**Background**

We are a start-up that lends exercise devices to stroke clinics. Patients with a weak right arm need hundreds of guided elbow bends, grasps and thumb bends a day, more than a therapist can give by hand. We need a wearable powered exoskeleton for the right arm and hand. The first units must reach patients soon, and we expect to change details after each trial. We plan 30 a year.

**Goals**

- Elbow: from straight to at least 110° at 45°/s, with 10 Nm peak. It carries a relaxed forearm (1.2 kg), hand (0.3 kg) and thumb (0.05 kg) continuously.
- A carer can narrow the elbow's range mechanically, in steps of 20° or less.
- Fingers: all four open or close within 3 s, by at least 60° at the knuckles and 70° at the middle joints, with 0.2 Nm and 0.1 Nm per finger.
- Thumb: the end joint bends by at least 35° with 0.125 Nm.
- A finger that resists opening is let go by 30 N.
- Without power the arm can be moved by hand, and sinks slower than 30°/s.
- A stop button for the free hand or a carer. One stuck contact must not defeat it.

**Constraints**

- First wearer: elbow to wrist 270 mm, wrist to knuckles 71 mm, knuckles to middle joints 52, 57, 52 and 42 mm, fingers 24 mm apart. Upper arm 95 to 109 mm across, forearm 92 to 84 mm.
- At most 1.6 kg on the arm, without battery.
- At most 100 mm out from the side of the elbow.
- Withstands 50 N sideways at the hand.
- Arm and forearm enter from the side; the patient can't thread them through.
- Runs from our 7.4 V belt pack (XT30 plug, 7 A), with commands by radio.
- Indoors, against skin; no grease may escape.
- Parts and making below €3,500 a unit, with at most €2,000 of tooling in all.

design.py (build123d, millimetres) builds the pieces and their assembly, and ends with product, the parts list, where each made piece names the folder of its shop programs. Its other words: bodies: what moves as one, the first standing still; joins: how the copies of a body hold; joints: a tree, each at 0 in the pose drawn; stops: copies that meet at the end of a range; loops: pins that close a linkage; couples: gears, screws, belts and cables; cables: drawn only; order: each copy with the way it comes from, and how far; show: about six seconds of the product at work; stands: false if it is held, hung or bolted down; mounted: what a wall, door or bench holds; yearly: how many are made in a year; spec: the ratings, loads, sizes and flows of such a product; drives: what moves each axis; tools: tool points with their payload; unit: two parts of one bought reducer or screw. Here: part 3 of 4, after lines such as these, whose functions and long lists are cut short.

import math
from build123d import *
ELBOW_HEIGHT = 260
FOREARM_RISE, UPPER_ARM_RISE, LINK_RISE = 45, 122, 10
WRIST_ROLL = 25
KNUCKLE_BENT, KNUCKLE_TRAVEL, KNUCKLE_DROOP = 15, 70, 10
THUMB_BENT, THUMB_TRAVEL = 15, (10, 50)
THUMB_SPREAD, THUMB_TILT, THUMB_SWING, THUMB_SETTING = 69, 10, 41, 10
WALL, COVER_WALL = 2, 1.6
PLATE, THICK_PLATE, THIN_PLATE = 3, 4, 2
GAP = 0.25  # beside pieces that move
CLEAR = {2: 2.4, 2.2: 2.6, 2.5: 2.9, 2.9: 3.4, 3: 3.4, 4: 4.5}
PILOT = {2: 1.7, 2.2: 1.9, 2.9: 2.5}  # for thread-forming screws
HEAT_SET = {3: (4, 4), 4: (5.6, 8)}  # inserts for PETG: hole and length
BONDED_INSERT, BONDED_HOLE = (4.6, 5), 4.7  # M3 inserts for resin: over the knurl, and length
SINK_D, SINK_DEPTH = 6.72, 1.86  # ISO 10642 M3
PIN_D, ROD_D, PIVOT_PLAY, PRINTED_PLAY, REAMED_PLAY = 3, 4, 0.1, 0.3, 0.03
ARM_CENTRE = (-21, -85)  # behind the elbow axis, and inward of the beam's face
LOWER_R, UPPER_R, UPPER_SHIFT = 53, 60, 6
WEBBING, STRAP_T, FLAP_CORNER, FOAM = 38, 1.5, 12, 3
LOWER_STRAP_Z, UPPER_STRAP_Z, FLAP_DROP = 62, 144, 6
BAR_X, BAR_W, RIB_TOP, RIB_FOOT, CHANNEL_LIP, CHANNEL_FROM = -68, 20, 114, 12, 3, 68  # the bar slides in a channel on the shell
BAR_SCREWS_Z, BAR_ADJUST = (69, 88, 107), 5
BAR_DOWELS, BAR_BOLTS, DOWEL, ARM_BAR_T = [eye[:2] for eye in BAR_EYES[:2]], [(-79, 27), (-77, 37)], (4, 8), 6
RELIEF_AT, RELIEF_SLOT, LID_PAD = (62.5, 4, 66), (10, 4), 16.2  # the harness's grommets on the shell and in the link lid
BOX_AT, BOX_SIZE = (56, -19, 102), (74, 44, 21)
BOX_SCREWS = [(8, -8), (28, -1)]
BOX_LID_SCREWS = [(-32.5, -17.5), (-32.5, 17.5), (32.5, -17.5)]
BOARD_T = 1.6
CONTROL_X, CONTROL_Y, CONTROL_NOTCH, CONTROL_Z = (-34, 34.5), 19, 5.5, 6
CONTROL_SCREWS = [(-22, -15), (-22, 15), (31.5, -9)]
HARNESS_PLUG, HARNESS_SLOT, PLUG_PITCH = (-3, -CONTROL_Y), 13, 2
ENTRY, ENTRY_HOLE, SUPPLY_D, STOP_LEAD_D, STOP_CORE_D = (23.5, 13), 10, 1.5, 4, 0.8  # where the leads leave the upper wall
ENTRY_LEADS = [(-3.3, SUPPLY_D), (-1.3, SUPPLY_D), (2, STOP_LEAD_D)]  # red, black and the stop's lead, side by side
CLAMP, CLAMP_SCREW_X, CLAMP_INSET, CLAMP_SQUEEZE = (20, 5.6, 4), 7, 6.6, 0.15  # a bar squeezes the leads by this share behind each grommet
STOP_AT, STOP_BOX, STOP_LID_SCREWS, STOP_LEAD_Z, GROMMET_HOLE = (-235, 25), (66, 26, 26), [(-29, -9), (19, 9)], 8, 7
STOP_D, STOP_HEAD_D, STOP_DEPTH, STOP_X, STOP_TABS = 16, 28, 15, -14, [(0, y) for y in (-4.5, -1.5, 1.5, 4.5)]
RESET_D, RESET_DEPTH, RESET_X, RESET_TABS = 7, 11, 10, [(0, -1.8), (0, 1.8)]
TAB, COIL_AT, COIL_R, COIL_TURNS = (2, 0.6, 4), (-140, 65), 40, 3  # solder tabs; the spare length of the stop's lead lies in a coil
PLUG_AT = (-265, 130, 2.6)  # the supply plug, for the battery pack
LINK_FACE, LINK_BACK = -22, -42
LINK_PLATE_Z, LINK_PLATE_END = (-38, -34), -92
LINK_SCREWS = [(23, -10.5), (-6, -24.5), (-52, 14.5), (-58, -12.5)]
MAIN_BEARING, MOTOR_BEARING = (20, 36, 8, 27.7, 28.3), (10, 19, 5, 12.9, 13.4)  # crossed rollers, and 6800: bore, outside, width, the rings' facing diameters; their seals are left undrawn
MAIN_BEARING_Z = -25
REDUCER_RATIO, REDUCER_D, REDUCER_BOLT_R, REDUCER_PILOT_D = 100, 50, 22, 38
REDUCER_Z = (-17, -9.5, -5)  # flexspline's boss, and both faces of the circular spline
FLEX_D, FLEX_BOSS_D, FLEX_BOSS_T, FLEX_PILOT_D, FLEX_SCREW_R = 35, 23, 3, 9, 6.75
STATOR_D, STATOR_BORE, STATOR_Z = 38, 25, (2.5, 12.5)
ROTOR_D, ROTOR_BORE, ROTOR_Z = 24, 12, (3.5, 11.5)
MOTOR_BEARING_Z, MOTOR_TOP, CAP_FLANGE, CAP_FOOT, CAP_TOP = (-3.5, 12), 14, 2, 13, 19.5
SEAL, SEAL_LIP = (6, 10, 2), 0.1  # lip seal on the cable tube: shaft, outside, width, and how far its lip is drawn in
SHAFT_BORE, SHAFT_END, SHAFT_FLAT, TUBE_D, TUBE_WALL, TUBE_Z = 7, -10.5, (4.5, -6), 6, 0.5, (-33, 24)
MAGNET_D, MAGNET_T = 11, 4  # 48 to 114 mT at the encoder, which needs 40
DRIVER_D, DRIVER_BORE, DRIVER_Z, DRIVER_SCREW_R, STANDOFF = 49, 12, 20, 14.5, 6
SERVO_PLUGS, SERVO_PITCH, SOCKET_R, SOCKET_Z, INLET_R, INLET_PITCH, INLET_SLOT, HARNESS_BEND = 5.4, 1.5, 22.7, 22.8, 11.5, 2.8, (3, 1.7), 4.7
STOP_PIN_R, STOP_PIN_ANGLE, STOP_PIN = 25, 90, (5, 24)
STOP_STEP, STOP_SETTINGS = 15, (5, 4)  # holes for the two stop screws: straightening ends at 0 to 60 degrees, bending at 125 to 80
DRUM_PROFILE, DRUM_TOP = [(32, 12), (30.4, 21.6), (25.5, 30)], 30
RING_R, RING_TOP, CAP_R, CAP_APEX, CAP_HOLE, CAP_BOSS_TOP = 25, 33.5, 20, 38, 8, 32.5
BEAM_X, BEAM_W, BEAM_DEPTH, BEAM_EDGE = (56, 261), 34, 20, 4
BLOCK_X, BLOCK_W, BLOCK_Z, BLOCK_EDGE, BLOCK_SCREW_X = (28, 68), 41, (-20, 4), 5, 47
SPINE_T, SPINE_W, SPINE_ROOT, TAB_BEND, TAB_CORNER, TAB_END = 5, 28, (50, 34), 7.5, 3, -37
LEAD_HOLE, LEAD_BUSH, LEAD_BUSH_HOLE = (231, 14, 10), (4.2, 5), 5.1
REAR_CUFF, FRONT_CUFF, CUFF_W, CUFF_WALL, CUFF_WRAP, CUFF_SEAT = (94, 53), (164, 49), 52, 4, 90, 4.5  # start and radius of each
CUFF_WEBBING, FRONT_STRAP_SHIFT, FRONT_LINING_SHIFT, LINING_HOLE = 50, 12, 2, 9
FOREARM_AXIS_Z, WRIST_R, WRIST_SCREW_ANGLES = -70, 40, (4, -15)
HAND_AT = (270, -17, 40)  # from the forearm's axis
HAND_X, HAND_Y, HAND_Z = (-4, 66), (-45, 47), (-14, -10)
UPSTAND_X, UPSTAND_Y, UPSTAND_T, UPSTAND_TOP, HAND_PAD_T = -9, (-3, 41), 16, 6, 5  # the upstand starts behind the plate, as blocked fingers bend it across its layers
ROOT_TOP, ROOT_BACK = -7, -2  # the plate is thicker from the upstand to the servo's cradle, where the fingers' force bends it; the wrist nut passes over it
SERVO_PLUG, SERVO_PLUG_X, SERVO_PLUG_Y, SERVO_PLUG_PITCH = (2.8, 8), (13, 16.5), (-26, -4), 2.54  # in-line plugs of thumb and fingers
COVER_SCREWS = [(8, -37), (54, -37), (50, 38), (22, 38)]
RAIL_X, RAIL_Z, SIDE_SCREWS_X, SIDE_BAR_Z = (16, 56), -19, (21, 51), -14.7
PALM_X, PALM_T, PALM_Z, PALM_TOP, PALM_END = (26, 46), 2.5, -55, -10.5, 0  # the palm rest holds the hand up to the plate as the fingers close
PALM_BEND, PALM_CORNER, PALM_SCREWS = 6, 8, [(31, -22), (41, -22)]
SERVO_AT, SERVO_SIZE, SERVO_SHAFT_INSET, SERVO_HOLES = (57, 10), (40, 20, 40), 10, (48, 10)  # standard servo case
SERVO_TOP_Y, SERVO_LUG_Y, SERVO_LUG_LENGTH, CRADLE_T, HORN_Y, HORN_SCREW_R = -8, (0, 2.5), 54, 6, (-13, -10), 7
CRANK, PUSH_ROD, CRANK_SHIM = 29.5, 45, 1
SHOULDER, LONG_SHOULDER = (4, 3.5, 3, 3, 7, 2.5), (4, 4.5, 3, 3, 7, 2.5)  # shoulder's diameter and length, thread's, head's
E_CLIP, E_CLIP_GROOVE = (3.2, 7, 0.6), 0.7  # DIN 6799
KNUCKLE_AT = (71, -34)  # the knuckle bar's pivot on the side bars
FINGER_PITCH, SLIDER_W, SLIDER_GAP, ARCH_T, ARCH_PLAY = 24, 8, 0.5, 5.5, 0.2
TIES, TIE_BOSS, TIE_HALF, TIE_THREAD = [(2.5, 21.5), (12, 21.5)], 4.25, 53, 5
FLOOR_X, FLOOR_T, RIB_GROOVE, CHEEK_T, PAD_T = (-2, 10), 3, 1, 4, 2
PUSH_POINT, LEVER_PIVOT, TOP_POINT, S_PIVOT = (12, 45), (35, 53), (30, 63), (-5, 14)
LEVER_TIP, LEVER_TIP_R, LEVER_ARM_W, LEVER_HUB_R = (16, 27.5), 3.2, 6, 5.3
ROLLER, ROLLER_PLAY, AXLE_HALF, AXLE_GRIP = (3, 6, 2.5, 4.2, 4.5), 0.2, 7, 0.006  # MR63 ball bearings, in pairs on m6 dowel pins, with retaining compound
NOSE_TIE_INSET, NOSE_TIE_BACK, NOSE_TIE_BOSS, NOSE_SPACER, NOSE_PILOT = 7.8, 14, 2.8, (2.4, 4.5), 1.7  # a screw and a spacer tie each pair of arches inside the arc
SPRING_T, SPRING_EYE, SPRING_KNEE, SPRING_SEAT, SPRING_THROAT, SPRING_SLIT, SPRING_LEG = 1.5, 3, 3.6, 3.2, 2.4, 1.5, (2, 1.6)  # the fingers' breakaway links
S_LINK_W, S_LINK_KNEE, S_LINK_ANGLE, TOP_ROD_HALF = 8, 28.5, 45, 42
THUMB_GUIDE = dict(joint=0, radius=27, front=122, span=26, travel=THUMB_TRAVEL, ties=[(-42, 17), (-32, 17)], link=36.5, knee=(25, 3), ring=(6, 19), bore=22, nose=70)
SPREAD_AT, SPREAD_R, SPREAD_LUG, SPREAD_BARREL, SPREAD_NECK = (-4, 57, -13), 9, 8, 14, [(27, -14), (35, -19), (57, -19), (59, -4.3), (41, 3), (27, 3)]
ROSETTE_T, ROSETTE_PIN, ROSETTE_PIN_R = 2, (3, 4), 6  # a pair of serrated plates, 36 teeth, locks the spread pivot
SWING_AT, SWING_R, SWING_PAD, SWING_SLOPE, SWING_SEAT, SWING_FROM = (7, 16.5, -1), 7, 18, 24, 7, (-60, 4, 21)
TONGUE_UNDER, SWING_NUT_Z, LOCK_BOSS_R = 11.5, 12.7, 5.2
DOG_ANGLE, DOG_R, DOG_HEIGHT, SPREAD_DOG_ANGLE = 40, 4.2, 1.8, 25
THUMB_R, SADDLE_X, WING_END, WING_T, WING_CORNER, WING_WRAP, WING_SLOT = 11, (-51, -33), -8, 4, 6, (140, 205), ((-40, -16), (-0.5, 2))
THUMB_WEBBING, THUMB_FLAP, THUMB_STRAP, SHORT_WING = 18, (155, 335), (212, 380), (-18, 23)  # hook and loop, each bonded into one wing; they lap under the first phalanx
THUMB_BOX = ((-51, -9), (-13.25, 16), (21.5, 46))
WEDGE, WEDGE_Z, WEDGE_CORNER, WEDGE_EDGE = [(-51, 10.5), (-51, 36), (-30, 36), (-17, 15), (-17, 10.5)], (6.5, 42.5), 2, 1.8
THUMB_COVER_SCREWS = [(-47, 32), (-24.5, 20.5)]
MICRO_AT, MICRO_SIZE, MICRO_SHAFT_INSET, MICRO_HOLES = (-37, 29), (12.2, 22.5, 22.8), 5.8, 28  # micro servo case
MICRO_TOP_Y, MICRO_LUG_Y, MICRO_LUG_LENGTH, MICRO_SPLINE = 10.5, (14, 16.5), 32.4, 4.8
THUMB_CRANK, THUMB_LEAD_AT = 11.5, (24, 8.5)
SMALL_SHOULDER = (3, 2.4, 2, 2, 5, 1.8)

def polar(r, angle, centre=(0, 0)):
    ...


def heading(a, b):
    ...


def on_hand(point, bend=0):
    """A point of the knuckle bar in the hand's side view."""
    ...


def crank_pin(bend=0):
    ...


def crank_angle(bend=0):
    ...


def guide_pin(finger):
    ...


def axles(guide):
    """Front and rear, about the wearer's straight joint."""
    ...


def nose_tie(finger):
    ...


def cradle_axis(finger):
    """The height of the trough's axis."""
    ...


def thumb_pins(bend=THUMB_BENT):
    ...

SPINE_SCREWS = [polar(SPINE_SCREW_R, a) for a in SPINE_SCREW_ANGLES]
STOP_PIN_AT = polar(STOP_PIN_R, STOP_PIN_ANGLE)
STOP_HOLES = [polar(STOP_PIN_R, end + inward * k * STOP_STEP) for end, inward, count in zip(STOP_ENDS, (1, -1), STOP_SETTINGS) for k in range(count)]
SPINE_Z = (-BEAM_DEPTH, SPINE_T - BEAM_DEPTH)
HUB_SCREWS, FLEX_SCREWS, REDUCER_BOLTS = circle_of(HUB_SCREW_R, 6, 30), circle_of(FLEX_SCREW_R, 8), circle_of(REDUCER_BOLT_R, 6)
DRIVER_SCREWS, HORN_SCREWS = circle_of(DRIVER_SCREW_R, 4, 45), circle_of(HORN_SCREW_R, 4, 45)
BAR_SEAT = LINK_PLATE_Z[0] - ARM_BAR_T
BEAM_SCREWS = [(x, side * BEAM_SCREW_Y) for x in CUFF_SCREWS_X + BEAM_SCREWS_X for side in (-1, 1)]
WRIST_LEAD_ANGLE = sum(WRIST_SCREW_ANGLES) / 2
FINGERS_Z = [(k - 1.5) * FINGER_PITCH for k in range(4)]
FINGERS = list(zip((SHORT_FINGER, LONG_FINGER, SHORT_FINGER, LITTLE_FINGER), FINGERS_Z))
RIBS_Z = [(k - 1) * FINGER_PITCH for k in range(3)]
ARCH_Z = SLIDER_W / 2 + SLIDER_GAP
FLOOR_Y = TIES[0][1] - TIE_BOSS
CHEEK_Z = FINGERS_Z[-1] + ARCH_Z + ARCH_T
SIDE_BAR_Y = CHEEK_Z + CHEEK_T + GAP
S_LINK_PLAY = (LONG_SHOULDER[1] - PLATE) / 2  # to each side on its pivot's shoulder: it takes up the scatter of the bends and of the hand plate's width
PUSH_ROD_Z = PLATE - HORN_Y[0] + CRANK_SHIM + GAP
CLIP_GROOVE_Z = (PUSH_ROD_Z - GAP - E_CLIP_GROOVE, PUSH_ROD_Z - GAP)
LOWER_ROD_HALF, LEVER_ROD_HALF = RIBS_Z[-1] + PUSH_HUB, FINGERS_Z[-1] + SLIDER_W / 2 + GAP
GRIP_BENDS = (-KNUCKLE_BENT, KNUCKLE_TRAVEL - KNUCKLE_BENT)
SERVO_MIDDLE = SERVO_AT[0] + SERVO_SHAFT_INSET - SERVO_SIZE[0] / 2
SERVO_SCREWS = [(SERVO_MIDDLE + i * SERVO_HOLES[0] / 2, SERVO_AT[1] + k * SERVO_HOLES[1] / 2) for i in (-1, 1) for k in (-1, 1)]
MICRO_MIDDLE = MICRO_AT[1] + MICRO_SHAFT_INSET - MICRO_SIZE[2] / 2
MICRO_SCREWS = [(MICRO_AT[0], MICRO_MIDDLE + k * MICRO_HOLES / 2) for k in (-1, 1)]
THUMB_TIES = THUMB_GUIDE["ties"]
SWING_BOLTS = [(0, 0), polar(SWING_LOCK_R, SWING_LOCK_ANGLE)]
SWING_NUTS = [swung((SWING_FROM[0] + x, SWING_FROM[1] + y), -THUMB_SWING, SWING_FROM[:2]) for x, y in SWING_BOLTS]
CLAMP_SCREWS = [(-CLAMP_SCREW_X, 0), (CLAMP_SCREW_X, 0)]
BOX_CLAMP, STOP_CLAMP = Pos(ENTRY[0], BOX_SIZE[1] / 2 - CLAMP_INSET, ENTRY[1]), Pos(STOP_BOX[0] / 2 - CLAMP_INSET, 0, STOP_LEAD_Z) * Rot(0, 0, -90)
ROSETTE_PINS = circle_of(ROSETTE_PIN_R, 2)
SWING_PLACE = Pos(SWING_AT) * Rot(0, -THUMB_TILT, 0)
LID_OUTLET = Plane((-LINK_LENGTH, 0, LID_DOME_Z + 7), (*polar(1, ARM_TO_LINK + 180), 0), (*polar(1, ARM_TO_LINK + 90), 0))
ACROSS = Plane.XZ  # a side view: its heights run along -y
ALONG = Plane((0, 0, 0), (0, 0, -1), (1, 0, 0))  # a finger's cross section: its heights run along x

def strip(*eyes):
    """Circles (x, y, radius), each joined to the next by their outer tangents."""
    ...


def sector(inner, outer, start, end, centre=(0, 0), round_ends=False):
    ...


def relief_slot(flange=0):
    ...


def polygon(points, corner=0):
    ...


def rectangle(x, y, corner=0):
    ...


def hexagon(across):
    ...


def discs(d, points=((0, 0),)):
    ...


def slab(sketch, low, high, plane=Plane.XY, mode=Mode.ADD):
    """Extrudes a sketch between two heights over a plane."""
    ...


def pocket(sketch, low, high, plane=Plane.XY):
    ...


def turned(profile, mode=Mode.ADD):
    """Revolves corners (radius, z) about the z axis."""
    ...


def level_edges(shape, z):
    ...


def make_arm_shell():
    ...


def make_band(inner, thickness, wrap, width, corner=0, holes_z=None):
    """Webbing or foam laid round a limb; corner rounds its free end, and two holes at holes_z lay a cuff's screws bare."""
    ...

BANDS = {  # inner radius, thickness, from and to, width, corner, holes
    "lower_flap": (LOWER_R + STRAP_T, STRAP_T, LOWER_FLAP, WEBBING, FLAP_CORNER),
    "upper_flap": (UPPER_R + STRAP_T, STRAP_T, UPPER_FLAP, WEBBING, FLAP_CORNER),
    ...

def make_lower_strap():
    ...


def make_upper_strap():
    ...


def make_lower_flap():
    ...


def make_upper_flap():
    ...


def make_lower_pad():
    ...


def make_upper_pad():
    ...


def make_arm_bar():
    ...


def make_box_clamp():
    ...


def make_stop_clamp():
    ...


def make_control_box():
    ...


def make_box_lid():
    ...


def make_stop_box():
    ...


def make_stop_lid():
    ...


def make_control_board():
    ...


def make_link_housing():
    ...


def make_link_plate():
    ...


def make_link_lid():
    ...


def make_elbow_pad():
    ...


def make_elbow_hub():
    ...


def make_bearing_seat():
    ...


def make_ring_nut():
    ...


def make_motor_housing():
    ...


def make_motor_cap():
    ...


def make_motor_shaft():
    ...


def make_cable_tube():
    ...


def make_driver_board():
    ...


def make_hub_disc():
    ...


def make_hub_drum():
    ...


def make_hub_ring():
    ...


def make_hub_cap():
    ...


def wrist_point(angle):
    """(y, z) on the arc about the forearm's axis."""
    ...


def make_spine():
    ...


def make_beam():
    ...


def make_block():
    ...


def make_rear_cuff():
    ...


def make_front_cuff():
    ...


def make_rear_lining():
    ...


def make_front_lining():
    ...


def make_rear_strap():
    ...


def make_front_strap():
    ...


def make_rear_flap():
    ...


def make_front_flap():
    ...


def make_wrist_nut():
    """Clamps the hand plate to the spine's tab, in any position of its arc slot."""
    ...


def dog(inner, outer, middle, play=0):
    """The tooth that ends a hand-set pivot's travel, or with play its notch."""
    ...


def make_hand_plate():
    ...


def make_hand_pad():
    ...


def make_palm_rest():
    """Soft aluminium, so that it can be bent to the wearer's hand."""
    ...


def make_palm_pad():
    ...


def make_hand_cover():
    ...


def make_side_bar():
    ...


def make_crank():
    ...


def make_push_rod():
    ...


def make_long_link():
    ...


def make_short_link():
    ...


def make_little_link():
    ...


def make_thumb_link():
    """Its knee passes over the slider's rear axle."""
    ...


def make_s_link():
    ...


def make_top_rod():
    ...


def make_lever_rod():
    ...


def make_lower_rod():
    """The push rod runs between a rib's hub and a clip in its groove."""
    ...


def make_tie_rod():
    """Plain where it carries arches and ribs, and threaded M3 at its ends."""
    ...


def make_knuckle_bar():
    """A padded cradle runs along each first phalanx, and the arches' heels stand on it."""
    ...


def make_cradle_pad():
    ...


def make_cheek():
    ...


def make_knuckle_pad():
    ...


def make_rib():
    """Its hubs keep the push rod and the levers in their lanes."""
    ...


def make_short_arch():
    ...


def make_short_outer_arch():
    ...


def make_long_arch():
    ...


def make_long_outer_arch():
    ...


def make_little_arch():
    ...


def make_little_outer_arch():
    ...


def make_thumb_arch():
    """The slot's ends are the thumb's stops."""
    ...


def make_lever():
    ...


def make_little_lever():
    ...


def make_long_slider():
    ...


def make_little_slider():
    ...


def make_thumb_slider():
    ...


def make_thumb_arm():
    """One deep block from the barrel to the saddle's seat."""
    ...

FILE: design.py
def make_thumb_saddle():
    (x, y, seat), floor, cheek = SWING_FROM, THUMB_TIES[0][1] - TIE_BOSS, ARCH_Z + ARCH_T
    window = [(middle - size / 2 - 0.2, middle + size / 2 + 0.2) for middle, size in ((MICRO_AT[0], MICRO_SIZE[0]), (MICRO_MIDDLE, MICRO_SIZE[2]))]
    strap, lined = (WING_END - THUMB_WEBBING, WING_END), THUMB_R + 2 * STRAP_T
    tongue = [(*SWING_NUTS[1], LOCK_BOSS_R), (x, y, SWING_R), (SADDLE_X[0] - 1, 1, SWING_R)]
    with BuildPart() as saddle:
        slab(sector(THUMB_R, THUMB_R + WING_T, *WING_WRAP), SADDLE_X[0], WING_END, Plane.YZ)  # the wing beside the thumb
        slab(rectangle((SADDLE_X[0] - 9, WING_END + 0.01), (-6.4, 9.7), WING_CORNER), 0, 2 * THUMB_R, ACROSS, Mode.INTERSECT)
        slab(rectangle(SADDLE_X, (THUMB_BOX[1][0], MICRO_LUG_Y[0])), 4, floor)
        slab(rectangle((SADDLE_X[0], -22), (4, THUMB_BOX[2][0] - GAP), 3), cheek, -THUMB_BOX[1][0], ACROSS)
        slab(strip(*[(*tie, 4) for tie in THUMB_TIES]), -ARCH_Z, ARCH_Z, ACROSS)
        slab(rectangle((SADDLE_X[0], THUMB_TIES[1][0]), (floor, seat)), -ARCH_Z, ARCH_Z, ACROSS)
        slab(strip(*tongue) & rectangle((x - 20, SADDLE_X[0] + 4), (-20, 20)), TONGUE_UNDER, seat)
        slab(rectangle((SADDLE_X[0], SADDLE_X[0] + 4), (THUMB_BOX[1][0], MICRO_LUG_Y[0])), floor, seat)
        slab(rectangle((MICRO_AT[0] - 11.5, MICRO_AT[0] + 14), (4, WEDGE_Z[1] - WALL - 0.3)), -MICRO_LUG_Y[0], -cheek, ACROSS)  # carries the servo
        slab(polygon(WEDGE, WEDGE_CORNER), 4, WEDGE_Z[0])
        slab(sector(lined, lined + WING_T - STRAP_T, *SHORT_WING), *strap, Plane.YZ)
        pocket(sector(THUMB_R - 1, lined, SHORT_WING[0], THUMB_STRAP[1] - 360), *strap, Plane.YZ)  # strap and flap lie in these rebates
        pocket(sector(THUMB_R - 1, THUMB_R + STRAP_T, THUMB_FLAP[0], 270), *strap, Plane.YZ)
        pocket(rectangle(*window), -MICRO_LUG_Y[0], -cheek, ACROSS)
        pocket(discs(2 * THUMB_R), x - 10, 0, Plane.YZ)
        pocket(rectangle(*WING_SLOT, 1), 5, 20, ACROSS)
        pocket(discs(PIN_D + PIVOT_PLAY, THUMB_TIES), -ARCH_Z, 20, ACROSS)
        slab(discs(4.6, MICRO_SCREWS[1:]), -cheek, 1 - cheek, ACROSS)
        pocket(discs(PILOT[2], MICRO_SCREWS), -MICRO_LUG_Y[0], 1 - cheek, ACROSS)
        pocket(discs(CLEAR[2.2], THUMB_COVER_SCREWS), 4, WEDGE_Z[0])
        pocket(discs(CLEAR[3], SWING_NUTS), 0, seat)
        for nut in SWING_NUTS:
            pocket(Pos(nut) * hexagon(5.8), 0, SWING_NUT_Z + 2.4)  # holds an M3 nut
        pocket(Pos(x, y) * dog(DOG_R, SWING_R - 0.5, 70, THUMB_SETTING), seat - DOG_HEIGHT - 0.2, seat)
    return saddle.part


def make_thumb_strap():
    return make_band(*BANDS["thumb_strap"])


def make_thumb_flap():
    return make_band(*BANDS["thumb_flap"])

def make_thumb_cover():
    (rear, front), (near, far), (low, top) = THUMB_BOX
    w = COVER_WALL
    with BuildPart() as cover:
        slab(rectangle((rear, front), (near, far)), low, top)
        fillet(cover.edges().filter_by(Axis.X).group_by(Axis.Z)[-1], 3.5)
        chamfer([e for face in cover.faces().filter_by(Axis.X) for e in face.edges() if e.center().Z > low + 1], 0.8)
        with BuildPart():
            slab(polygon(WEDGE, WEDGE_CORNER), *WEDGE_Z)
            fillet(faces().sort_by(Axis.Z)[-1].edges(), WEDGE_EDGE)
        pocket(rectangle((rear + w, front - w), (near + WALL, far - w)), WEDGE_Z[0], top - w - 0.2)
        with BuildSketch(mode=Mode.PRIVATE) as room:
            add(polygon(WEDGE))
            offset(amount=-w)
        pocket(room.sketch, WEDGE_Z[0], WEDGE_Z[1] - w)
        pocket(rectangle((rear - 1, front), (near - 1, MICRO_LUG_Y[0] + 0.3)), WEDGE_Z[0], low)
        slab(discs(5.6, THUMB_COVER_SCREWS), WEDGE_Z[0], WEDGE_Z[0] + 10)
        pocket(discs(PILOT[2.2], THUMB_COVER_SCREWS), WEDGE_Z[0], WEDGE_Z[0] + 8.5)
        pocket(rectangle((near + WALL, ARCH_Z + ARCH_T + 0.5), (low - 1, 38)), front - WALL - 1, front, Plane.YZ)
        pocket(rectangle((near + WALL, far + WALL), (low, 35)), rear, rear + WALL + 1, Plane.YZ)
        y, z = THUMB_LEAD_AT
        pocket(rectangle((y - 2.5, y + 2.5), (0, z + 1.5), 1), rear, rear + WALL, Plane.YZ)  # for the lead
    return cover.part


# ---- Bought pieces
def make_sleeve(bore, outside, low, high):
    with BuildPart() as sleeve:
        slab(discs(outside), low, high)
        pocket(discs(bore), low, high)
    return sleeve.part


def make_screw(kind, d, length):
    r = d / 2
    head, height = {("cap", 2.5): (4.5, 2.5), ("cap", 3): (5.5, 3), ("cap", 4): (7, 4), ("button", 2.5): (4.7, 1.3), ("button", 3): (5.7, 1.65), ("button", 4): (7.6, 2.2),
                    ("pan", 2): (3.8, 1.6), ("pan", 4): (8, 3.1), ("pan", 2.2): (4.2, 1.8), ("pan", 2.9): (5.5, 2.4), ("sunk", 3): (SINK_D, 0)}[kind, d]
    crown = {"cap": [(r, 0), (head / 2, 0), (head / 2, height)], "button": [(r, 0), (head / 2, 0), (head / 2, height / 5), (head / 3.5, height)],
             "pan": [(r, 0), (head / 2, 0), (head / 2, height / 2), (head / 3, height)], "sunk": [(r, -SINK_DEPTH), (head / 2, 0)]}[kind]
    with BuildPart() as screw:
        turned([(0, -length), (r - 0.3, -length), (r, 0.3 - length), *crown, (0, height)])
        if kind == "pan":
            for x, y in ((d / 2, d / 9), (d / 9, d / 2)):
                pocket(rectangle((-x, x), (-y, y)), height / 2, height)
        else:
            pocket(hexagon(d * (0.8 if kind == "cap" else 0.63)), height - d / 3, height)
    return screw.part


def make_shoulder_screw(shoulder, length, thread, reach, head, height):
    with BuildPart() as screw:
        turned([(0, -reach), (thread / 2, -reach), (thread / 2, 0), (shoulder / 2, 0), (shoulder / 2, length), (head / 2, length), (head / 2, length + height - 0.4), (head / 2 - 0.4, length + height), (0, length + height)])
        pocket(hexagon(thread * 0.7), length + 0.6, length + height)
    return screw.part


def make_nut(d, across, height):
    with BuildPart() as nut:
        slab(hexagon(across), 0, height)
        pocket(discs(d), 0, height)
    return nut.part


def make_pin(d, low, high):
    r, lead_in = d / 2, d / 10
    with BuildPart() as pin:
        turned([(0, low), (r - lead_in, low), (r, low + lead_in), (r, high - lead_in), (r - lead_in, high), (0, high)])
    return pin.part


def make_rosette():
    """One plate of the pair, up to the middle of its teeth, which are left undrawn"""
    with BuildPart() as plate:
        add(make_sleeve(4.3, 2 * SPREAD_R, 0, ROSETTE_T))
        slab(discs(ROSETTE_PIN[0], ROSETTE_PINS), ROSETTE_T, ROSETTE_T + ROSETTE_PIN[1])
    return plate.part


def make_e_clip():
    groove, outside, thickness = E_CLIP
    with BuildPart() as clip:
        add(make_sleeve(groove, outside, 0, thickness))
        pocket(polygon([(0, 0), polar(outside, -57), (outside, 0), polar(outside, 57)]) & rectangle((0, outside), (-1.35, 1.35)), 0, thickness)
    return clip.part


def make_standoff():
    with BuildPart() as standoff:
        slab(hexagon(5.5), 0, STANDOFF)
        slab(discs(3), -STANDOFF, 0)
        pocket(discs(3), 1.2, STANDOFF)
    return standoff.part


def make_seal():
    lip, rim, width = SEAL[0] / 2 - SEAL_LIP, SEAL[1] / 2 + 0.04, SEAL[2]
    with BuildPart() as seal:
        turned([(lip, 0.3), (lip + 0.5, 0), (lip + 1, width - 0.8), (rim - 0.7, width - 0.8), (rim - 0.7, 0), (rim, 0), (rim, width), (lip + 0.6, width)])
    return seal.part


def make_circular_spline():
    with BuildPart() as ring:
        add(make_sleeve(FLEX_D + 0.2, REDUCER_D, *REDUCER_Z[1:]))
        pocket(discs(REDUCER_PILOT_D), REDUCER_Z[2] - 1, REDUCER_Z[2])
        pocket(discs(CLEAR[3], REDUCER_BOLTS), *REDUCER_Z[1:])
    return ring.part


def make_flexspline():
    """Its teeth and the wave generator's flexible bearing are left undrawn"""
    low, top, r = REDUCER_Z[0], REDUCER_Z[2] - 1, FLEX_D / 2
    floor = low + FLEX_BOSS_T
    with BuildPart() as cup:
        turned([(FLEX_PILOT_D / 2, low), (FLEX_BOSS_D / 2, low), (FLEX_BOSS_D / 2, floor - 0.3), (r, floor - 0.3), (r, top), (r - 0.5, top), (r - 0.5, floor), (FLEX_PILOT_D / 2, floor)])
        pocket(discs(CLEAR[2.5], FLEX_SCREWS), low, floor)
    return cup.part


def make_wave_generator():
    with BuildPart() as cam:
        add(make_sleeve(MOTOR_BEARING[0] + 0.04, FLEX_D - 1.1, SHAFT_END, SHAFT_FLAT[1]))
        slab(rectangle((SHAFT_FLAT[0] + 0.03, 8), (-4, 4)), SHAFT_END, SHAFT_FLAT[1])
    return cam.part


def make_servo_case():
    """In side view about its shaft; z runs out along the shaft."""
    length, width, height = SERVO_SIZE
    middle, top = SERVO_MIDDLE - SERVO_AT[0], -SERVO_TOP_Y
    with BuildPart() as case:
        slab(rectangle((middle - length / 2, middle + length / 2), (-width / 2, width / 2), 2), top - height, top)
        for z in range(4):  # cooling grooves
            pocket(rectangle((middle + length / 2 - 0.8, length), (-width, width)), -14 - 4 * z, -12.5 - 4 * z)
            pocket(rectangle((-length, length), (width / 2 - 0.8, width)), -14 - 4 * z, -12.5 - 4 * z)
        slab(rectangle((middle - SERVO_LUG_LENGTH / 2, middle + SERVO_LUG_LENGTH / 2), (1 - width / 2, width / 2 - 1), 1.5), -SERVO_LUG_Y[1], -SERVO_LUG_Y[0])
        pocket(discs(4, [(x - SERVO_AT[0], y - SERVO_AT[1]) for x, y in SERVO_SCREWS]), -SERVO_LUG_Y[1], -SERVO_LUG_Y[0])
        pocket(discs(6), top - 8, top)
    return case.part


def make_servo_output():
    with BuildPart() as output:
        slab(discs(5.9), -SERVO_TOP_Y - 7.9, -HORN_Y[1])  # 25-tooth spline
        slab(discs(20), -HORN_Y[1], -HORN_Y[0])
        slab(discs(4.8), -HORN_Y[0], 1.5 - HORN_Y[0])
        pocket(discs(3, HORN_SCREWS), -HORN_Y[1], -HORN_Y[0])
    return output.part


def make_micro_case():
    width, height, length = MICRO_SIZE
    middle, top = MICRO_MIDDLE - MICRO_AT[1], -MICRO_TOP_Y
    with BuildPart() as case:
        slab(rectangle((-width / 2, width / 2), (middle - length / 2, middle + length / 2), 1), top - height, top)
        slab(discs(11.4), top, top + 4)
        slab(rectangle((-width / 2, width / 2), (middle - MICRO_LUG_LENGTH / 2, middle + MICRO_LUG_LENGTH / 2), 1), -MICRO_LUG_Y[1], -MICRO_LUG_Y[0])
        pocket(discs(2.4, [(0, y - MICRO_AT[1]) for _, y in MICRO_SCREWS]), -MICRO_LUG_Y[1], -MICRO_LUG_Y[0])
        pocket(discs(MICRO_SPLINE + 0.1), top - 2, top + 4)
    return case.part


def spline(play=0):
    return polygon([polar(MICRO_SPLINE / 2 - 0.25 * (k % 2) + play, 9 * k) for k in range(40)])  # 20 teeth


def make_micro_output():
    end = -THIN_PLATE / 2 - GAP - 2
    with BuildPart() as output:
        slab(discs(MICRO_SPLINE), -MICRO_TOP_Y - 1.9, end - 3.1)
        slab(spline(), end - 3.1, end)
        pocket(discs(2), end - 5, end)
    return output.part


def make_micro_horn():
    face = -THIN_PLATE / 2 - GAP
    with BuildPart() as horn:
        slab(strip((0, 0, 3.6), (THUMB_CRANK, 0, 2.6)), face - 2, face)
        slab(discs(7.2), face - 5, face - 2)
        pocket(spline(0.02), face - 5, face - 2)
        pocket(discs(CLEAR[2]), face - 2, face)
        pocket(discs(2, [(THUMB_CRANK, 0)]), face - 2, face)
    return horn.part


def solder_tabs(points, depth):
    for x, y in points:
        slab(rectangle((x - TAB[0] / 2, x + TAB[0] / 2), (y - TAB[1] / 2, y + TAB[1] / 2)), -depth - TAB[2], -depth)


def make_reset_button():
    r = RESET_D / 2
    with BuildPart() as button:
        turned([(0, -RESET_DEPTH), (r - 0.5, -RESET_DEPTH), (r - 0.5, -6), (r, -6), (r, 0), (r + 1.2, 0), (r + 1.2, 1.5), (r - 1, 1.5), (r - 1, 4), (0, 4)])
        solder_tabs(RESET_TABS, RESET_DEPTH)
    return button.part


def make_stop_button():
    r, head = STOP_D / 2, STOP_HEAD_D / 2
    with BuildPart() as button:
        turned([(0, -STOP_DEPTH), (r - 0.7, -STOP_DEPTH), (r - 0.7, -10), (r, -10), (r, 0), (r + 1.5, 0), (r + 1.5, 4), (r - 1, 4), (r - 1, 10), (head, 10), (head, 18), (0, 18)])
        fillet(level_edges(button.part, 18), 5)
        solder_tabs(STOP_TABS, STOP_DEPTH)
    return button.part


def make_grommet(hole, leads):
    r = hole / 2
    with BuildPart() as grommet:
        turned([(0, -1.5), (r + 0.8, -1.5), (r + 0.8, 0), (r, 0), (r, WALL), (r + 1, WALL), (r + 1, WALL + 1.5), (0, WALL + 1.5)])
        for x, d in leads:
            pocket(discs(d, [(x, 0)]), -2, 5)
    return grommet.part


def make_harness_grommet():
    with BuildPart() as grommet:
        slab(relief_slot(), 0, WALL)
        for low in (-1, WALL):
            slab(relief_slot(1), low, low + 1)
        for core, d in ((-1, 1.5), (0, 1), (1, 1.5)):
            pocket(discs(d, [(core * PLUG_PITCH, 0)]), -1, WALL + 1)
    return grommet.part


def make_spine_grommet():
    _, length, width = LEAD_HOLE
    with BuildPart() as grommet:
        for grow, low, high in ((0, *SPINE_Z), (2, SPINE_Z[0] - 1, SPINE_Z[0]), (2, SPINE_Z[1], SPINE_Z[1] + 1)):
            with BuildSketch(Plane.XY.offset(low)):
                SlotOverall(length + grow, width + grow)
                SlotOverall(length - 2, width - 2, mode=Mode.SUBTRACT)
            extrude(amount=high - low)
    return grommet.part


def make_servo_plug():
    """A servo's three-pin plug in its in-line socket, drawn as one"""
    with BuildPart() as plug:
        slab(rectangle((-SERVO_PLUG[0] / 2, SERVO_PLUG[0] / 2), SERVO_PLUG_Y), 0, SERVO_PLUG[1])
    return plug.part


def make_harness_clamp():
    """Stands on the driver board. The harness's cores are pressed into it from above, and it keeps their twist off the solder joints."""
    board, bend = DRIVER_Z + BOARD_T, DRIVER_Z + BOARD_T + HARNESS_BEND
    with BuildPart() as clamp:
        slab(rectangle((-4.3, 4.3), (board, bend + 1.4)), HARNESS_BEND - INLET_R - 1.2, HARNESS_BEND - INLET_R + 0.4, Plane.YZ)
        for y, d in ((-2, 1.5), (0, 1), (2, 1.5)):
            pocket(discs(d, [(y, bend)]), -INLET_R, 0, Plane.YZ)
            pocket(rectangle((y - d / 3, y + d / 3), (bend, bend + 2)), -INLET_R, 0, Plane.YZ)
    return clamp.part


def make_supply_plug():
    with BuildPart() as plug:
        slab(polygon([(-5.1, -2.6), (3.6, -2.6), (5.1, -1.1), (5.1, 1.1), (3.6, 2.6), (-5.1, 2.6)]), -14, 0)  # XT30
        pocket(discs(2, [(-2.5, 0), (2.5, 0)]), -14, -8)
    return plug.part


# ---- Places
ELBOW = Location(Plane((0, 0, ELBOW_HEIGHT), (1, 0, 0), (0, -1, 0)))
LINK, ARM, FORE = (ELBOW * Rot(0, 0, angle) for angle in (LINK_RISE, UPPER_ARM_RISE - 90, FOREARM_RISE))
SLEEVE = ARM * Location(Plane((ARM_CENTRE[0], 0, ARM_CENTRE[1]), (-1, 0, 0), (0, 1, 0)))
BOX = SLEEVE * Pos(BOX_AT) * Plane.YZ.location
REAR, FRONT = (FORE * Location(Plane((start, 0, -BEAM_DEPTH - CUFF_SEAT - r), (0, 0, 1), (1, 0, 0))) for start, r in (REAR_CUFF, FRONT_CUFF))
HAND = FORE * Pos(0, 0, FOREARM_AXIS_Z) * Rot(WRIST_ROLL, 0, 0) * Pos(HAND_AT)
SIDE = HAND * ACROSS.location
KNUCKLE = SIDE * Pos(KNUCKLE_AT) * Rot(0, 0, -KNUCKLE_DROOP)
SPREAD = HAND * Pos(SPREAD_AT) * Rot(-THUMB_SPREAD, 0, 0)
SWING = SPREAD * SWING_PLACE
THUMB = SWING * Rot(0, 0, THUMB_SWING) * Pos(-Vector(SWING_FROM))
THUMB_SIDE = THUMB * ACROSS.location
RELIEF = SLEEVE * Pos(RELIEF_AT) * Rot(-90, 0, 0)
PENDANT = Pos(STOP_AT)
PLUG = Location(Plane(PLUG_AT, (0, 1, 0), (-1, 0, 0)))
FLIP = Rot(180, 0, 0)


def between(frame, a, b, z):
    """A link's place, from the pin a toward the pin b."""
    return frame * Pos(*a, z) * Rot(0, 0, heading(a, b))


def each(frame, points, z, piece, flipped=False):
    return [frame * Pos(x, y, z) * (FLIP if flipped else Pos()) * piece for x, y in points]


def both_ends(frame, points, half, piece):
    return each(frame, points, -half, piece, True) + each(frame, points, half, piece)


def slider_place(finger, z):
    joint = (finger["joint"], 0)
    return KNUCKLE * Pos(*joint, z) * Rot(0, 0, heading(joint, guide_pin(finger)) - finger["front"])


def link_place(finger, z):
    return between(KNUCKLE, finger["tip"], guide_pin(finger), z - SPRING_T / 2)


def arch_place(frame, z, side):
    return frame * Pos(0, 0, z + side * (ARCH_Z + ARCH_T / 2))


THUMB_TIP = THUMB_SIDE * Rot(0, 0, -THUMB_BENT)
GUIDES = [*[(slider_place(finger, z), finger) for finger, z in FINGERS], (THUMB_TIP, THUMB_GUIDE)]
AXLES = [place * Pos(axle) for place, guide in GUIDES for axle in axles(guide)]
ROLLERS = [axle * end * Pos(0, 0, AXLE_HALF - 0.2 - ROLLER[2]) for axle in AXLES for end in (FLIP, Pos())]

if __name__ == "__main__":
    insert3, insert4 = (make_sleeve(d, hole, -length, 0) for d, (hole, length) in HEAT_SET.items())
    bonded_insert, washer4 = make_sleeve(3, BONDED_INSERT[0], -BONDED_INSERT[1], 0), make_sleeve(4.3, 9, 0, 0.8)
    sunk6, sunk8, sunk14, sunk16 = (make_screw("sunk", 3, length) for length in (6, 8, 14, 16))
    button6, button8, button10 = (make_screw("button", 3, length) for length in (6, 8, 10))
    rod_screw, small_tapping, long_tapping = make_screw("button", 2.5, 6), make_screw("pan", 2.2, 6.5), make_screw("pan", 2.2, 9.5)
    pivot_screw, long_pivot_screw = make_shoulder_screw(*SHOULDER), make_shoulder_screw(*LONG_SHOULDER)
    short_arch, short_outer_arch, cradle_pad = make_short_arch(), make_short_outer_arch(), make_cradle_pad()
    nose_spacer, nose_screw = make_sleeve(*NOSE_SPACER, -ARCH_Z, ARCH_Z), make_screw("pan", 2.2, 19)
    short_link, long_slider, axle = make_short_link(), make_long_slider(), make_pin(PIN_D, 0, 2 * AXLE_HALF)
    roller_inner, roller_outer = make_sleeve(ROLLER[0] - AXLE_GRIP, ROLLER[3], 0, ROLLER[2]), make_sleeve(ROLLER[4], ROLLER[1], 0, ROLLER[2])
    rib, lever, cheek, s_link, side_bar = make_rib(), make_lever(), make_cheek(), make_s_link(), make_side_bar()
    harness_grommet, wide_washer, servo_plug, nut3 = make_harness_grommet(), make_sleeve(4.3, 12, 0, 1), make_servo_plug(), make_nut(3, 5.5, 2.4)
    thumb_arch, rosette = make_thumb_arch(), make_rosette()
    spread = SPREAD * Plane.YZ.location
    bar_screws = [(BAR_X, y) for y in BAR_SCREWS_Z]
    side_screws = [(x, SIDE_BAR_Z) for x in SIDE_SCREWS_X]
    crank_place = between(SIDE, SERVO_AT, crank_pin(), 0)
    horn_place = between(THUMB_SIDE, MICRO_AT, thumb_pins()[0], 0)
    wrist = FORE * Plane.YZ.location
    stop = PENDANT * Pos(0, 0, STOP_BOX[2] + WALL)
    assembly = Compound(children=[
        SLEEVE * make_arm_shell(),  # Arm shell-1
        SLEEVE * Pos(0, 0, LOWER_STRAP_Z) * make_lower_strap(),  # Lower strap-1
        SLEEVE * Pos(UPPER_SHIFT, 0, UPPER_STRAP_Z) * make_upper_strap(),  # Upper strap-1
        SLEEVE * Pos(0, 0, LOWER_STRAP_Z - FLAP_DROP) * make_lower_flap(),  # Lower flap-1
        SLEEVE * Pos(UPPER_SHIFT, 0, UPPER_STRAP_Z - FLAP_DROP) * make_upper_flap(),  # Upper flap-1
        SLEEVE * Pos(0, 0, LOWER_STRAP_Z) * make_lower_pad(),  # Lower pad-1
        SLEEVE * Pos(UPPER_SHIFT, 0, UPPER_STRAP_Z) * make_upper_pad(),  # Upper pad-1
        *each(ARM, bar_screws, BAR_SEAT, insert4),  # Shell insert
        *each(ARM, bar_screws, LINK_PLATE_Z[0], washer4),  # Slot washer
        *each(ARM, bar_screws, LINK_PLATE_Z[0] + 0.8, make_screw("button", 4, 14)),  # Bar screw
        ARM * Pos(0, 0, BAR_SEAT) * make_arm_bar(),  # Arm bar-1
        *each(ARM, BAR_DOWELS, LINK_PLATE_Z[1] - DOWEL[1], make_pin(DOWEL[0], 0, DOWEL[1])),  # Bar dowel
        *each(ARM, BAR_BOLTS, BAR_SEAT, washer4, True),  # Bar washer
        *each(ARM, BAR_BOLTS, BAR_SEAT - 0.8, make_screw("button", 4, 12), True),  # Bar bolt
        BOX * make_control_box(),  # Control box-1
        *each(BOX, BOX_SCREWS, 0, insert3),  # Box insert
        *each(BOX, BOX_SCREWS, WALL, button6),  # Box screw
        BOX * Pos(0, 0, CONTROL_Z) * make_control_board(),  # Control board-1
        *each(BOX, CONTROL_SCREWS, CONTROL_Z + BOARD_T, small_tapping),  # Board screw
        BOX * Pos(0, 0, BOX_SIZE[2]) * make_box_lid(),  # Box lid-1
        *each(BOX, BOX_LID_SCREWS, BOX_SIZE[2] + WALL, long_tapping),  # Box lid screw
        BOX * Pos(ENTRY[0], BOX_SIZE[1] / 2 - WALL, ENTRY[1]) * Rot(-90, 0, 0) * make_grommet(ENTRY_HOLE, ENTRY_LEADS),  # Grommet-1
        BOX * BOX_CLAMP * make_box_clamp(),  # Box clamp-1
        PENDANT * Pos(STOP_BOX[0] / 2 - WALL, 0, STOP_LEAD_Z) * Plane.YZ.location * make_grommet(GROMMET_HOLE, [(0, STOP_LEAD_D)]),  # Stop grommet-1
        PENDANT * STOP_CLAMP * make_stop_clamp(),  # Stop clamp-1
        *(each(BOX * BOX_CLAMP, CLAMP_SCREWS, CLAMP[2], long_tapping) + each(PENDANT * STOP_CLAMP, CLAMP_SCREWS, CLAMP[2], long_tapping)),  # Clamp screw
        PENDANT * make_stop_box(),  # Stop box-1
        stop * Pos(0, 0, -WALL) * make_stop_lid(),  # Stop lid-1
        *each(stop, STOP_LID_SCREWS, 0, long_tapping),  # Stop lid screw
        stop * Pos(STOP_X, 0) * make_stop_button(),  # Stop button-1
        stop * Pos(STOP_X, 0, -WALL - 3) * make_nut(STOP_D, 19, 3),  # Button nut-1
        stop * Pos(RESET_X, 0) * make_reset_button(),  # Reset button-1
        stop * Pos(RESET_X, 0, -WALL - 2) * make_nut(RESET_D, 10, 2),  # Reset nut-1
        PLUG * make_supply_plug(),  # Supply plug-1
        LINK * make_link_housing(),  # Link housing-1
        *each(LINK, LINK_SCREWS, LINK_PLATE_Z[1], bonded_insert, True),  # Link insert
        LINK * Pos(0, 0, LINK_PLATE_Z[0]) * make_link_plate(),  # Link plate-1
        *each(LINK, [STOP_HOLES[0], STOP_HOLES[STOP_SETTINGS[0]]], LINK_PLATE_Z[0], make_screw("button", 4, 8), True),  # Stop screw
        LINK * make_link_lid(),  # Link lid-1
        LINK * Pos(0, 0, LINK_BACK - WALL - FOAM) * make_elbow_pad(),  # Elbow pad-1
        *[place * harness_grommet for place in (RELIEF, LINK * LID_OUTLET.location * Pos(0, 0, LID_PAD))],  # Harness grommet
        *each(LINK, LINK_SCREWS, LINK_BACK - WALL, sunk16, True),  # Link screw
        LINK * make_elbow_hub(),  # Elbow hub-1
        *each(LINK, HUB_SCREWS, LINK_PLATE_Z[0], sunk8, True),  # Hub screw
        LINK * make_cable_tube(),  # Cable tube-1
        LINK * make_sleeve(TUBE_D + 0.05, MAGNET_D, TUBE_Z[1] - MAGNET_T, TUBE_Z[1]),  # Encoder magnet-1
        LINK * make_flexspline(),  # Flexspline-1
        *each(LINK, FLEX_SCREWS, REDUCER_Z[0] + FLEX_BOSS_T, make_screw("cap", 2.5, 10)),  # Flexspline screw
        FORE * Pos(0, 0, MAIN_BEARING_Z) * make_sleeve(MAIN_BEARING[0], MAIN_BEARING[3], 0, MAIN_BEARING[2]),  # Main inner ring-1
        FORE * Pos(0, 0, MAIN_BEARING_Z) * make_sleeve(MAIN_BEARING[4], MAIN_BEARING[1], 0, MAIN_BEARING[2]),  # Main outer ring-1
        FORE * make_ring_nut(),  # Ring nut-1
        FORE * make_bearing_seat(),  # Bearing seat-1
        FORE * make_circular_spline(),  # Circular spline-1
        FORE * make_wave_generator(),  # Wave generator-1
        FORE * make_motor_housing(),  # Motor housing-1
        FORE * make_sleeve(STATOR_BORE, STATOR_D, *STATOR_Z),  # Stator-1
        FORE * make_sleeve(ROTOR_BORE, ROTOR_D, *ROTOR_Z),  # Rotor-1
        FORE * make_motor_shaft(),  # Motor shaft-1
        *[FORE * Pos(0, 0, z) * make_sleeve(MOTOR_BEARING[0], MOTOR_BEARING[3], 0, MOTOR_BEARING[2]) for z in MOTOR_BEARING_Z],  # Motor inner ring
        *[FORE * Pos(0, 0, z) * make_sleeve(MOTOR_BEARING[4], MOTOR_BEARING[1], 0, MOTOR_BEARING[2]) for z in MOTOR_BEARING_Z],  # Motor outer ring
        FORE * make_motor_cap(),  # Motor cap-1
        FORE * Pos(0, 0, CAP_TOP - SEAL[2]) * make_seal(),  # Tube seal-1
        *each(FORE, REDUCER_BOLTS, MOTOR_TOP + CAP_FLANGE, make_screw("cap", 3, 30)),  # Reducer bolt
        *each(FORE, DRIVER_SCREWS, CAP_TOP, make_sleeve(3.2, 7, 0, 0.5)),  # Board washer
        FORE * Pos(0, 0, DRIVER_Z) * make_driver_board(),  # Driver board-1
        *each(FORE, DRIVER_SCREWS, DRIVER_Z + BOARD_T, make_standoff()),  # Standoff
        FORE * make_hub_disc(),  # Hub disc-1
        FORE * make_hub_drum(),  # Hub drum-1
        FORE * make_harness_clamp(),  # Harness clamp-1
        FORE * Pos(0, 0, CAP_BOSS_TOP) * bonded_insert,  # Drum insert-1
        *each(FORE, DRIVER_SCREWS, DRUM_TOP, button6),  # Drum screw
        FORE * make_hub_ring(),  # Hub ring-1
        FORE * make_hub_cap(),  # Hub cap-1
        FORE * Pos(0, 0, CAP_BOSS_TOP + 1.5) * button6,  # Cap screw-1
        FORE * make_spine(),  # Spine-1
        FORE * Pos(LEAD_HOLE[0], 0) * make_spine_grommet(),  # Spine grommet-1
        *each(FORE, SPINE_SCREWS, SPINE_Z[0], button10, True),  # Spine screw
        FORE * Pos(*STOP_PIN_AT, REDUCER_Z[1] - STOP_PIN[1]) * make_pin(STOP_PIN[0], 0, STOP_PIN[1]),  # Stop pin-1
        FORE * make_beam(),  # Beam-1
        *each(FORE, BEAM_SCREWS, SPINE_Z[1], bonded_insert, True),  # Beam insert
        *each(FORE, BEAM_SCREWS[:4], SPINE_Z[0] - 4, sunk14, True),  # Cuff screw
        *each(FORE, BEAM_SCREWS[4:], SPINE_Z[0], button10, True),  # Beam screw
        FORE * make_block(),  # Block-1
        FORE * Pos(BLOCK_SCREW_X, 0, 0) * make_screw("pan", 4, 20),  # Block screw-1
        REAR * make_rear_cuff(),  # Rear cuff-1
        REAR * make_rear_lining(),  # Rear lining-1
        REAR * Pos(0, 0, (CUFF_W - CUFF_WEBBING) / 2) * make_rear_strap(),  # Rear strap-1
        REAR * Pos(0, 0, (CUFF_W - CUFF_WEBBING) / 2) * make_rear_flap(),  # Rear flap-1
        FRONT * make_front_cuff(),  # Front cuff-1
        FRONT * Pos(0, 0, FRONT_LINING_SHIFT) * make_front_lining(),  # Front lining-1
        FRONT * Pos(0, 0, FRONT_STRAP_SHIFT) * make_front_strap(),  # Front strap-1
        FRONT * Pos(0, 0, FRONT_STRAP_SHIFT) * make_front_flap(),  # Front flap-1
        wrist * Pos(0, 0, BEAM_X[1] + UPSTAND_T) * make_wrist_nut(),  # Wrist nut-1
        *each(wrist, [wrist_point(a) for a in WRIST_SCREW_ANGLES], BEAM_X[1] - SPINE_T, make_screw("cap", 3, 25), True),  # Wrist screw
        wrist * Pos(*wrist_point(WRIST_LEAD_ANGLE), BEAM_X[1] - SPINE_T) * make_sleeve(*LEAD_BUSH, 0, SPINE_T),  # Spine bush-1
        wrist * Pos(*wrist_point(WRIST_LEAD_ANGLE), BEAM_X[1] + UPSTAND_T) * make_sleeve(*LEAD_BUSH, 0, THICK_PLATE),  # Lead bush-1
        HAND * make_hand_plate(),  # Hand plate-1
        HAND * Pos(0, 0, HAND_Z[0] - HAND_PAD_T) * make_hand_pad(),  # Hand pad-1
        HAND * make_palm_rest(),  # Palm rest-1
        HAND * Pos(0, 0, PALM_Z) * make_palm_pad(),  # Palm pad-1
        *each(SIDE, PALM_SCREWS, SIDE_BAR_Y - PALM_T, insert3),  # Palm insert
        *each(SIDE, PALM_SCREWS, SIDE_BAR_Y, button6),  # Palm screw
        HAND * make_hand_cover(),  # Hand cover-1

        *each(HAND, COVER_SCREWS, HAND_Z[0] + 1.5, make_screw("pan", 2.9, 9.5), True),  # Cover screw
        *each(HAND, [(x, 0) for x in SERVO_PLUG_X], ROOT_TOP, servo_plug),  # Servo plug
        SIDE * Pos(SERVO_AT) * make_servo_case(),  # Finger servo-1
        crank_place * make_servo_output(),  # Finger servo output-1
        *each(SIDE, SERVO_SCREWS, -SERVO_LUG_Y[1], insert3),  # Servo insert
        *each(SIDE, SERVO_SCREWS, -SERVO_LUG_Y[0], button8),  # Servo screw
        crank_place * Pos(0, 0, -HORN_Y[0]) * make_crank(),  # Crank-1
        *each(crank_place, HORN_SCREWS, PLATE - HORN_Y[0], sunk6),  # Crank screw
        crank_place * Pos(CRANK, 0, PLATE - HORN_Y[0]) * long_pivot_screw,  # Crank pivot-1
        crank_place * Pos(CRANK, 0, PLATE - HORN_Y[0]) * make_sleeve(4.1, 8, 0, CRANK_SHIM),  # Crank shim-1
        between(SIDE, crank_pin(), on_hand(PUSH_POINT), PUSH_ROD_Z) * make_push_rod(),  # Push rod-1
        *[SIDE * Pos(0, 0, z) * side_bar for z in (-SIDE_BAR_Y - PLATE, SIDE_BAR_Y)],  # Side bar
        *both_ends(SIDE, side_screws, SIDE_BAR_Y, insert3),  # Rail insert
        *both_ends(SIDE, side_screws, SIDE_BAR_Y + PLATE, button8),  # Side screw
        *both_ends(KNUCKLE, [S_PIVOT], SIDE_BAR_Y + PLATE, long_pivot_screw),  # S-link pivot
        *[between(KNUCKLE, S_PIVOT, TOP_POINT, side * (SIDE_BAR_Y + 2 * PLATE + S_LINK_PLAY)) * turn * s_link for side, turn in ((-1, Pos()), (1, FLIP))],  # S-link
        KNUCKLE * Pos(TOP_POINT) * make_top_rod(),  # Top rod-1
        *both_ends(KNUCKLE, [TOP_POINT], TOP_ROD_HALF + PLATE, make_screw("button", 2.5, 8)),  # Top rod screw
        KNUCKLE * make_knuckle_bar(),  # Knuckle bar-1
        KNUCKLE * ACROSS.location * Pos(0, 0, FLOOR_T - FLOOR_Y) * make_knuckle_pad(),  # Knuckle pad-1
        *[KNUCKLE * Pos(0, 0, z) * cheek for z in (-CHEEK_Z - CHEEK_T, CHEEK_Z)],  # Cheek
        *both_ends(KNUCKLE, [(0, 0)], CHEEK_Z + CHEEK_T, pivot_screw),  # Knuckle pivot
        *each(KNUCKLE, TIES, 0, make_tie_rod()),  # Tie rod
        *both_ends(KNUCKLE, TIES, CHEEK_Z + CHEEK_T, nut3),  # Tie nut
        *[KNUCKLE * Pos(0, 0, z) * rib for z in RIBS_Z],  # Rib
        KNUCKLE * Pos(PUSH_POINT) * make_lower_rod(),  # Lower rod-1
        KNUCKLE * Pos(*PUSH_POINT, CLIP_GROOVE_Z[0] + 0.05) * make_e_clip(),  # Rod clip-1
        KNUCKLE * Pos(LEVER_PIVOT) * make_lever_rod(),  # Lever rod-1
        *(both_ends(KNUCKLE, [PUSH_POINT], LOWER_ROD_HALF, make_sleeve(2.7, 6, 0, 0.5)) + both_ends(KNUCKLE, [LEVER_PIVOT], LEVER_ROD_HALF, make_sleeve(2.7, 6, 0, 0.5))),  # Rod washer
        *(both_ends(KNUCKLE, [PUSH_POINT], LOWER_ROD_HALF + 0.5, rod_screw) + both_ends(KNUCKLE, [LEVER_PIVOT], LEVER_ROD_HALF + 0.5, rod_screw)),  # Rod screw
        arch_place(KNUCKLE, FINGERS_Z[0], -1) * short_arch,  # Index arch-1
        arch_place(KNUCKLE, FINGERS_Z[0], 1) * short_outer_arch,  # Index outer arch-1
        arch_place(KNUCKLE, FINGERS_Z[1], -1) * make_long_arch(),  # Middle arch-1
        arch_place(KNUCKLE, FINGERS_Z[1], 1) * make_long_outer_arch(),  # Middle outer arch-1
        arch_place(KNUCKLE, FINGERS_Z[2], -1) * short_arch,  # Ring arch-1
        arch_place(KNUCKLE, FINGERS_Z[2], 1) * short_outer_arch,  # Ring outer arch-1
        arch_place(KNUCKLE, FINGERS_Z[3], -1) * make_little_arch(),  # Little arch-1
        arch_place(KNUCKLE, FINGERS_Z[3], 1) * make_little_outer_arch(),  # Little outer arch-1
        *[KNUCKLE * Pos(*nose_tie(finger), z) * nose_spacer for finger, z in FINGERS],  # Nose spacer
        *[KNUCKLE * Pos(*nose_tie(finger), z + ARCH_Z + ARCH_T) * nose_screw for finger, z in FINGERS],  # Nose screw
        *[KNUCKLE * Pos(finger["cradle"], cradle_axis(finger), z) * ALONG.location * cradle_pad for finger, z in FINGERS],  # Cradle pad
        *[KNUCKLE * Pos(0, 0, z) * lever for z in FINGERS_Z[::2]],  # White lever
        KNUCKLE * Pos(0, 0, FINGERS_Z[1]) * lever,  # Blue lever-1
        KNUCKLE * Pos(0, 0, FINGERS_Z[3]) * make_little_lever(),  # Little lever-1
        *[link_place(finger, z) * short_link for finger, z in FINGERS[::2]],  # Short link
        link_place(*FINGERS[1]) * make_long_link(),  # Long link-1
        link_place(*FINGERS[3]) * make_little_link(),  # Little link-1
        slider_place(*FINGERS[0]) * long_slider,  # Index slider-1
        *[slider_place(finger, z) * long_slider for finger, z in FINGERS[1:3]],  # Long slider
        slider_place(*FINGERS[3]) * make_little_slider(),  # Little slider-1
        *[KNUCKLE * Pos(*finger["tip"], z - LEVER_ARM_W / 2) * make_pin(PIN_D, 0, LEVER_ARM_W) for finger, z in FINGERS],  # Lever pin
        *[place * Pos(0, 0, -AXLE_HALF) * axle for place in AXLES],  # Guide pin
        *[place * roller_inner for place in ROLLERS],  # Roller inner ring
        *[place * roller_outer for place in ROLLERS],  # Roller outer ring
        SPREAD * make_thumb_arm(),  # Thumb arm-1
        spread * Pos(0, 0, -ROSETTE_T) * rosette,  # Lug rosette-1
        spread * Pos(0, 0, -ROSETTE_T) * FLIP * rosette,  # Arm rosette-1
        *[spread * Pos(0, 0, z) * wide_washer for z in (-SPREAD_BARREL - 1, SPREAD_LUG)],  # Spread washer
        spread * Pos(0, 0, -SPREAD_BARREL - 1) * FLIP * make_screw("cap", 4, 30),  # Spread bolt-1
        spread * Pos(0, 0, SPREAD_LUG + 1) * make_nut(4, 7, 5),  # Spread nut-1
        *each(SWING, SWING_BOLTS, SWING_SEAT, make_sleeve(3.2, 7, 0, 0.5)),  # Swing washer
        *each(SWING, SWING_BOLTS, SWING_SEAT + 0.5, make_screw("button", 3, 16)),  # Swing bolt
        *each(THUMB, SWING_NUTS, SWING_NUT_Z, nut3),  # Swing nut
        THUMB * make_thumb_saddle(),  # Thumb saddle-1
        THUMB * Plane.YZ.offset(WING_END - THUMB_WEBBING).location * make_thumb_strap(),  # Thumb strap-1
        THUMB * Plane.YZ.offset(WING_END - THUMB_WEBBING).location * make_thumb_flap(),  # Thumb flap-1
        *[arch_place(THUMB_SIDE, 0, side) * thumb_arch for side in (-1, 1)],  # Thumb arch
        *each(THUMB_SIDE, THUMB_TIES, -9, make_pin(PIN_D, 0, 22)),  # Arch pin
        THUMB_SIDE * Pos(MICRO_AT) * make_micro_case(),  # Thumb servo-1
        horn_place * make_micro_output(),  # Thumb servo output-1
        *each(THUMB_SIDE, MICRO_SCREWS, -MICRO_LUG_Y[1], make_screw("pan", 2, 6.5), True),  # Thumb servo screw
        horn_place * make_micro_horn(),  # Thumb horn-1
        horn_place * Pos(0, 0, -THIN_PLATE / 2 - GAP) * make_screw("pan", 2, 6),  # Horn screw-1
        horn_place * Pos(THUMB_CRANK, 0, -THIN_PLATE / 2 - GAP) * make_shoulder_screw(*SMALL_SHOULDER),  # Thumb pivot-1
        between(THUMB_SIDE, *thumb_pins(), -THIN_PLATE / 2) * make_thumb_link(),  # Thumb link-1
        THUMB_TIP * make_thumb_slider(),  # Thumb slider-1
        THUMB * make_thumb_cover(),  # Thumb cover-1
        *each(THUMB, THUMB_COVER_SCREWS, 4, long_tapping, True),  # Thumb cover screw
    ])


# ---- The product
X, Y, Z, BACK, IN, DOWN = (1, 0, 0), (0, 1, 0), (0, 0, 1), (-1, 0, 0), (0, -1, 0), (0, 0, -1)
FINGER_NAMES = ("index", "middle", "ring", "little")
LEVERS, LINKS = ("White lever-1", "Blue lever-1", "White lever-2", "Little lever-1"), ("Short link-1", "Long link-1", "Short link-2", "Little link-1")
SLIDERS = ("Index slider-1", "Long slider-1", "Long slider-2", "Little slider-1", "Thumb slider-1")
SLIDER_BODIES = (*(f"{name} finger" for name in FINGER_NAMES), "thumb tip")
ARCHES = tuple((f"{name.title()} arch-1", f"{name.title()} outer arch-1") for name in FINGER_NAMES)
GRIP = [round(crank_angle() - crank_angle(bend), 1) for bend in GRIP_BENDS]
PINCH = [round(heading(MICRO_AT, thumb_pins()[0]) - heading(MICRO_AT, thumb_pins(bend)[0]), 1) for bend in THUMB_TRAVEL]
STOP_TERMINALS = [(x + u, v, STOP_BOX[2] + WALL - depth - TAB[2] + 1) for x, tabs, depth in ((STOP_X, STOP_TABS, STOP_DEPTH), (RESET_X, RESET_TABS, RESET_DEPTH)) for u, v in tabs]
AS_FITTED = {"wrist roll": 0, "thumb spread": 0, "thumb swing": 0}
WHITE, BLUE, BLACK, ANODISED, BRIGHT, BLACKENED = "#f0f1ec plastic", "#1a22b8 plastic", "black plastic", "black anodised", "stainless steel", "blackened steel"
REDUCER = "strain wave reducer component set, size 14, 100:1, with boss and bore machined to order"
MOTOR = "frameless brushless motor 38 x 6 stack with Hall sensors, 7.4 V, 0.075 Nm rated, 0.14 Nm at 3.5 A"
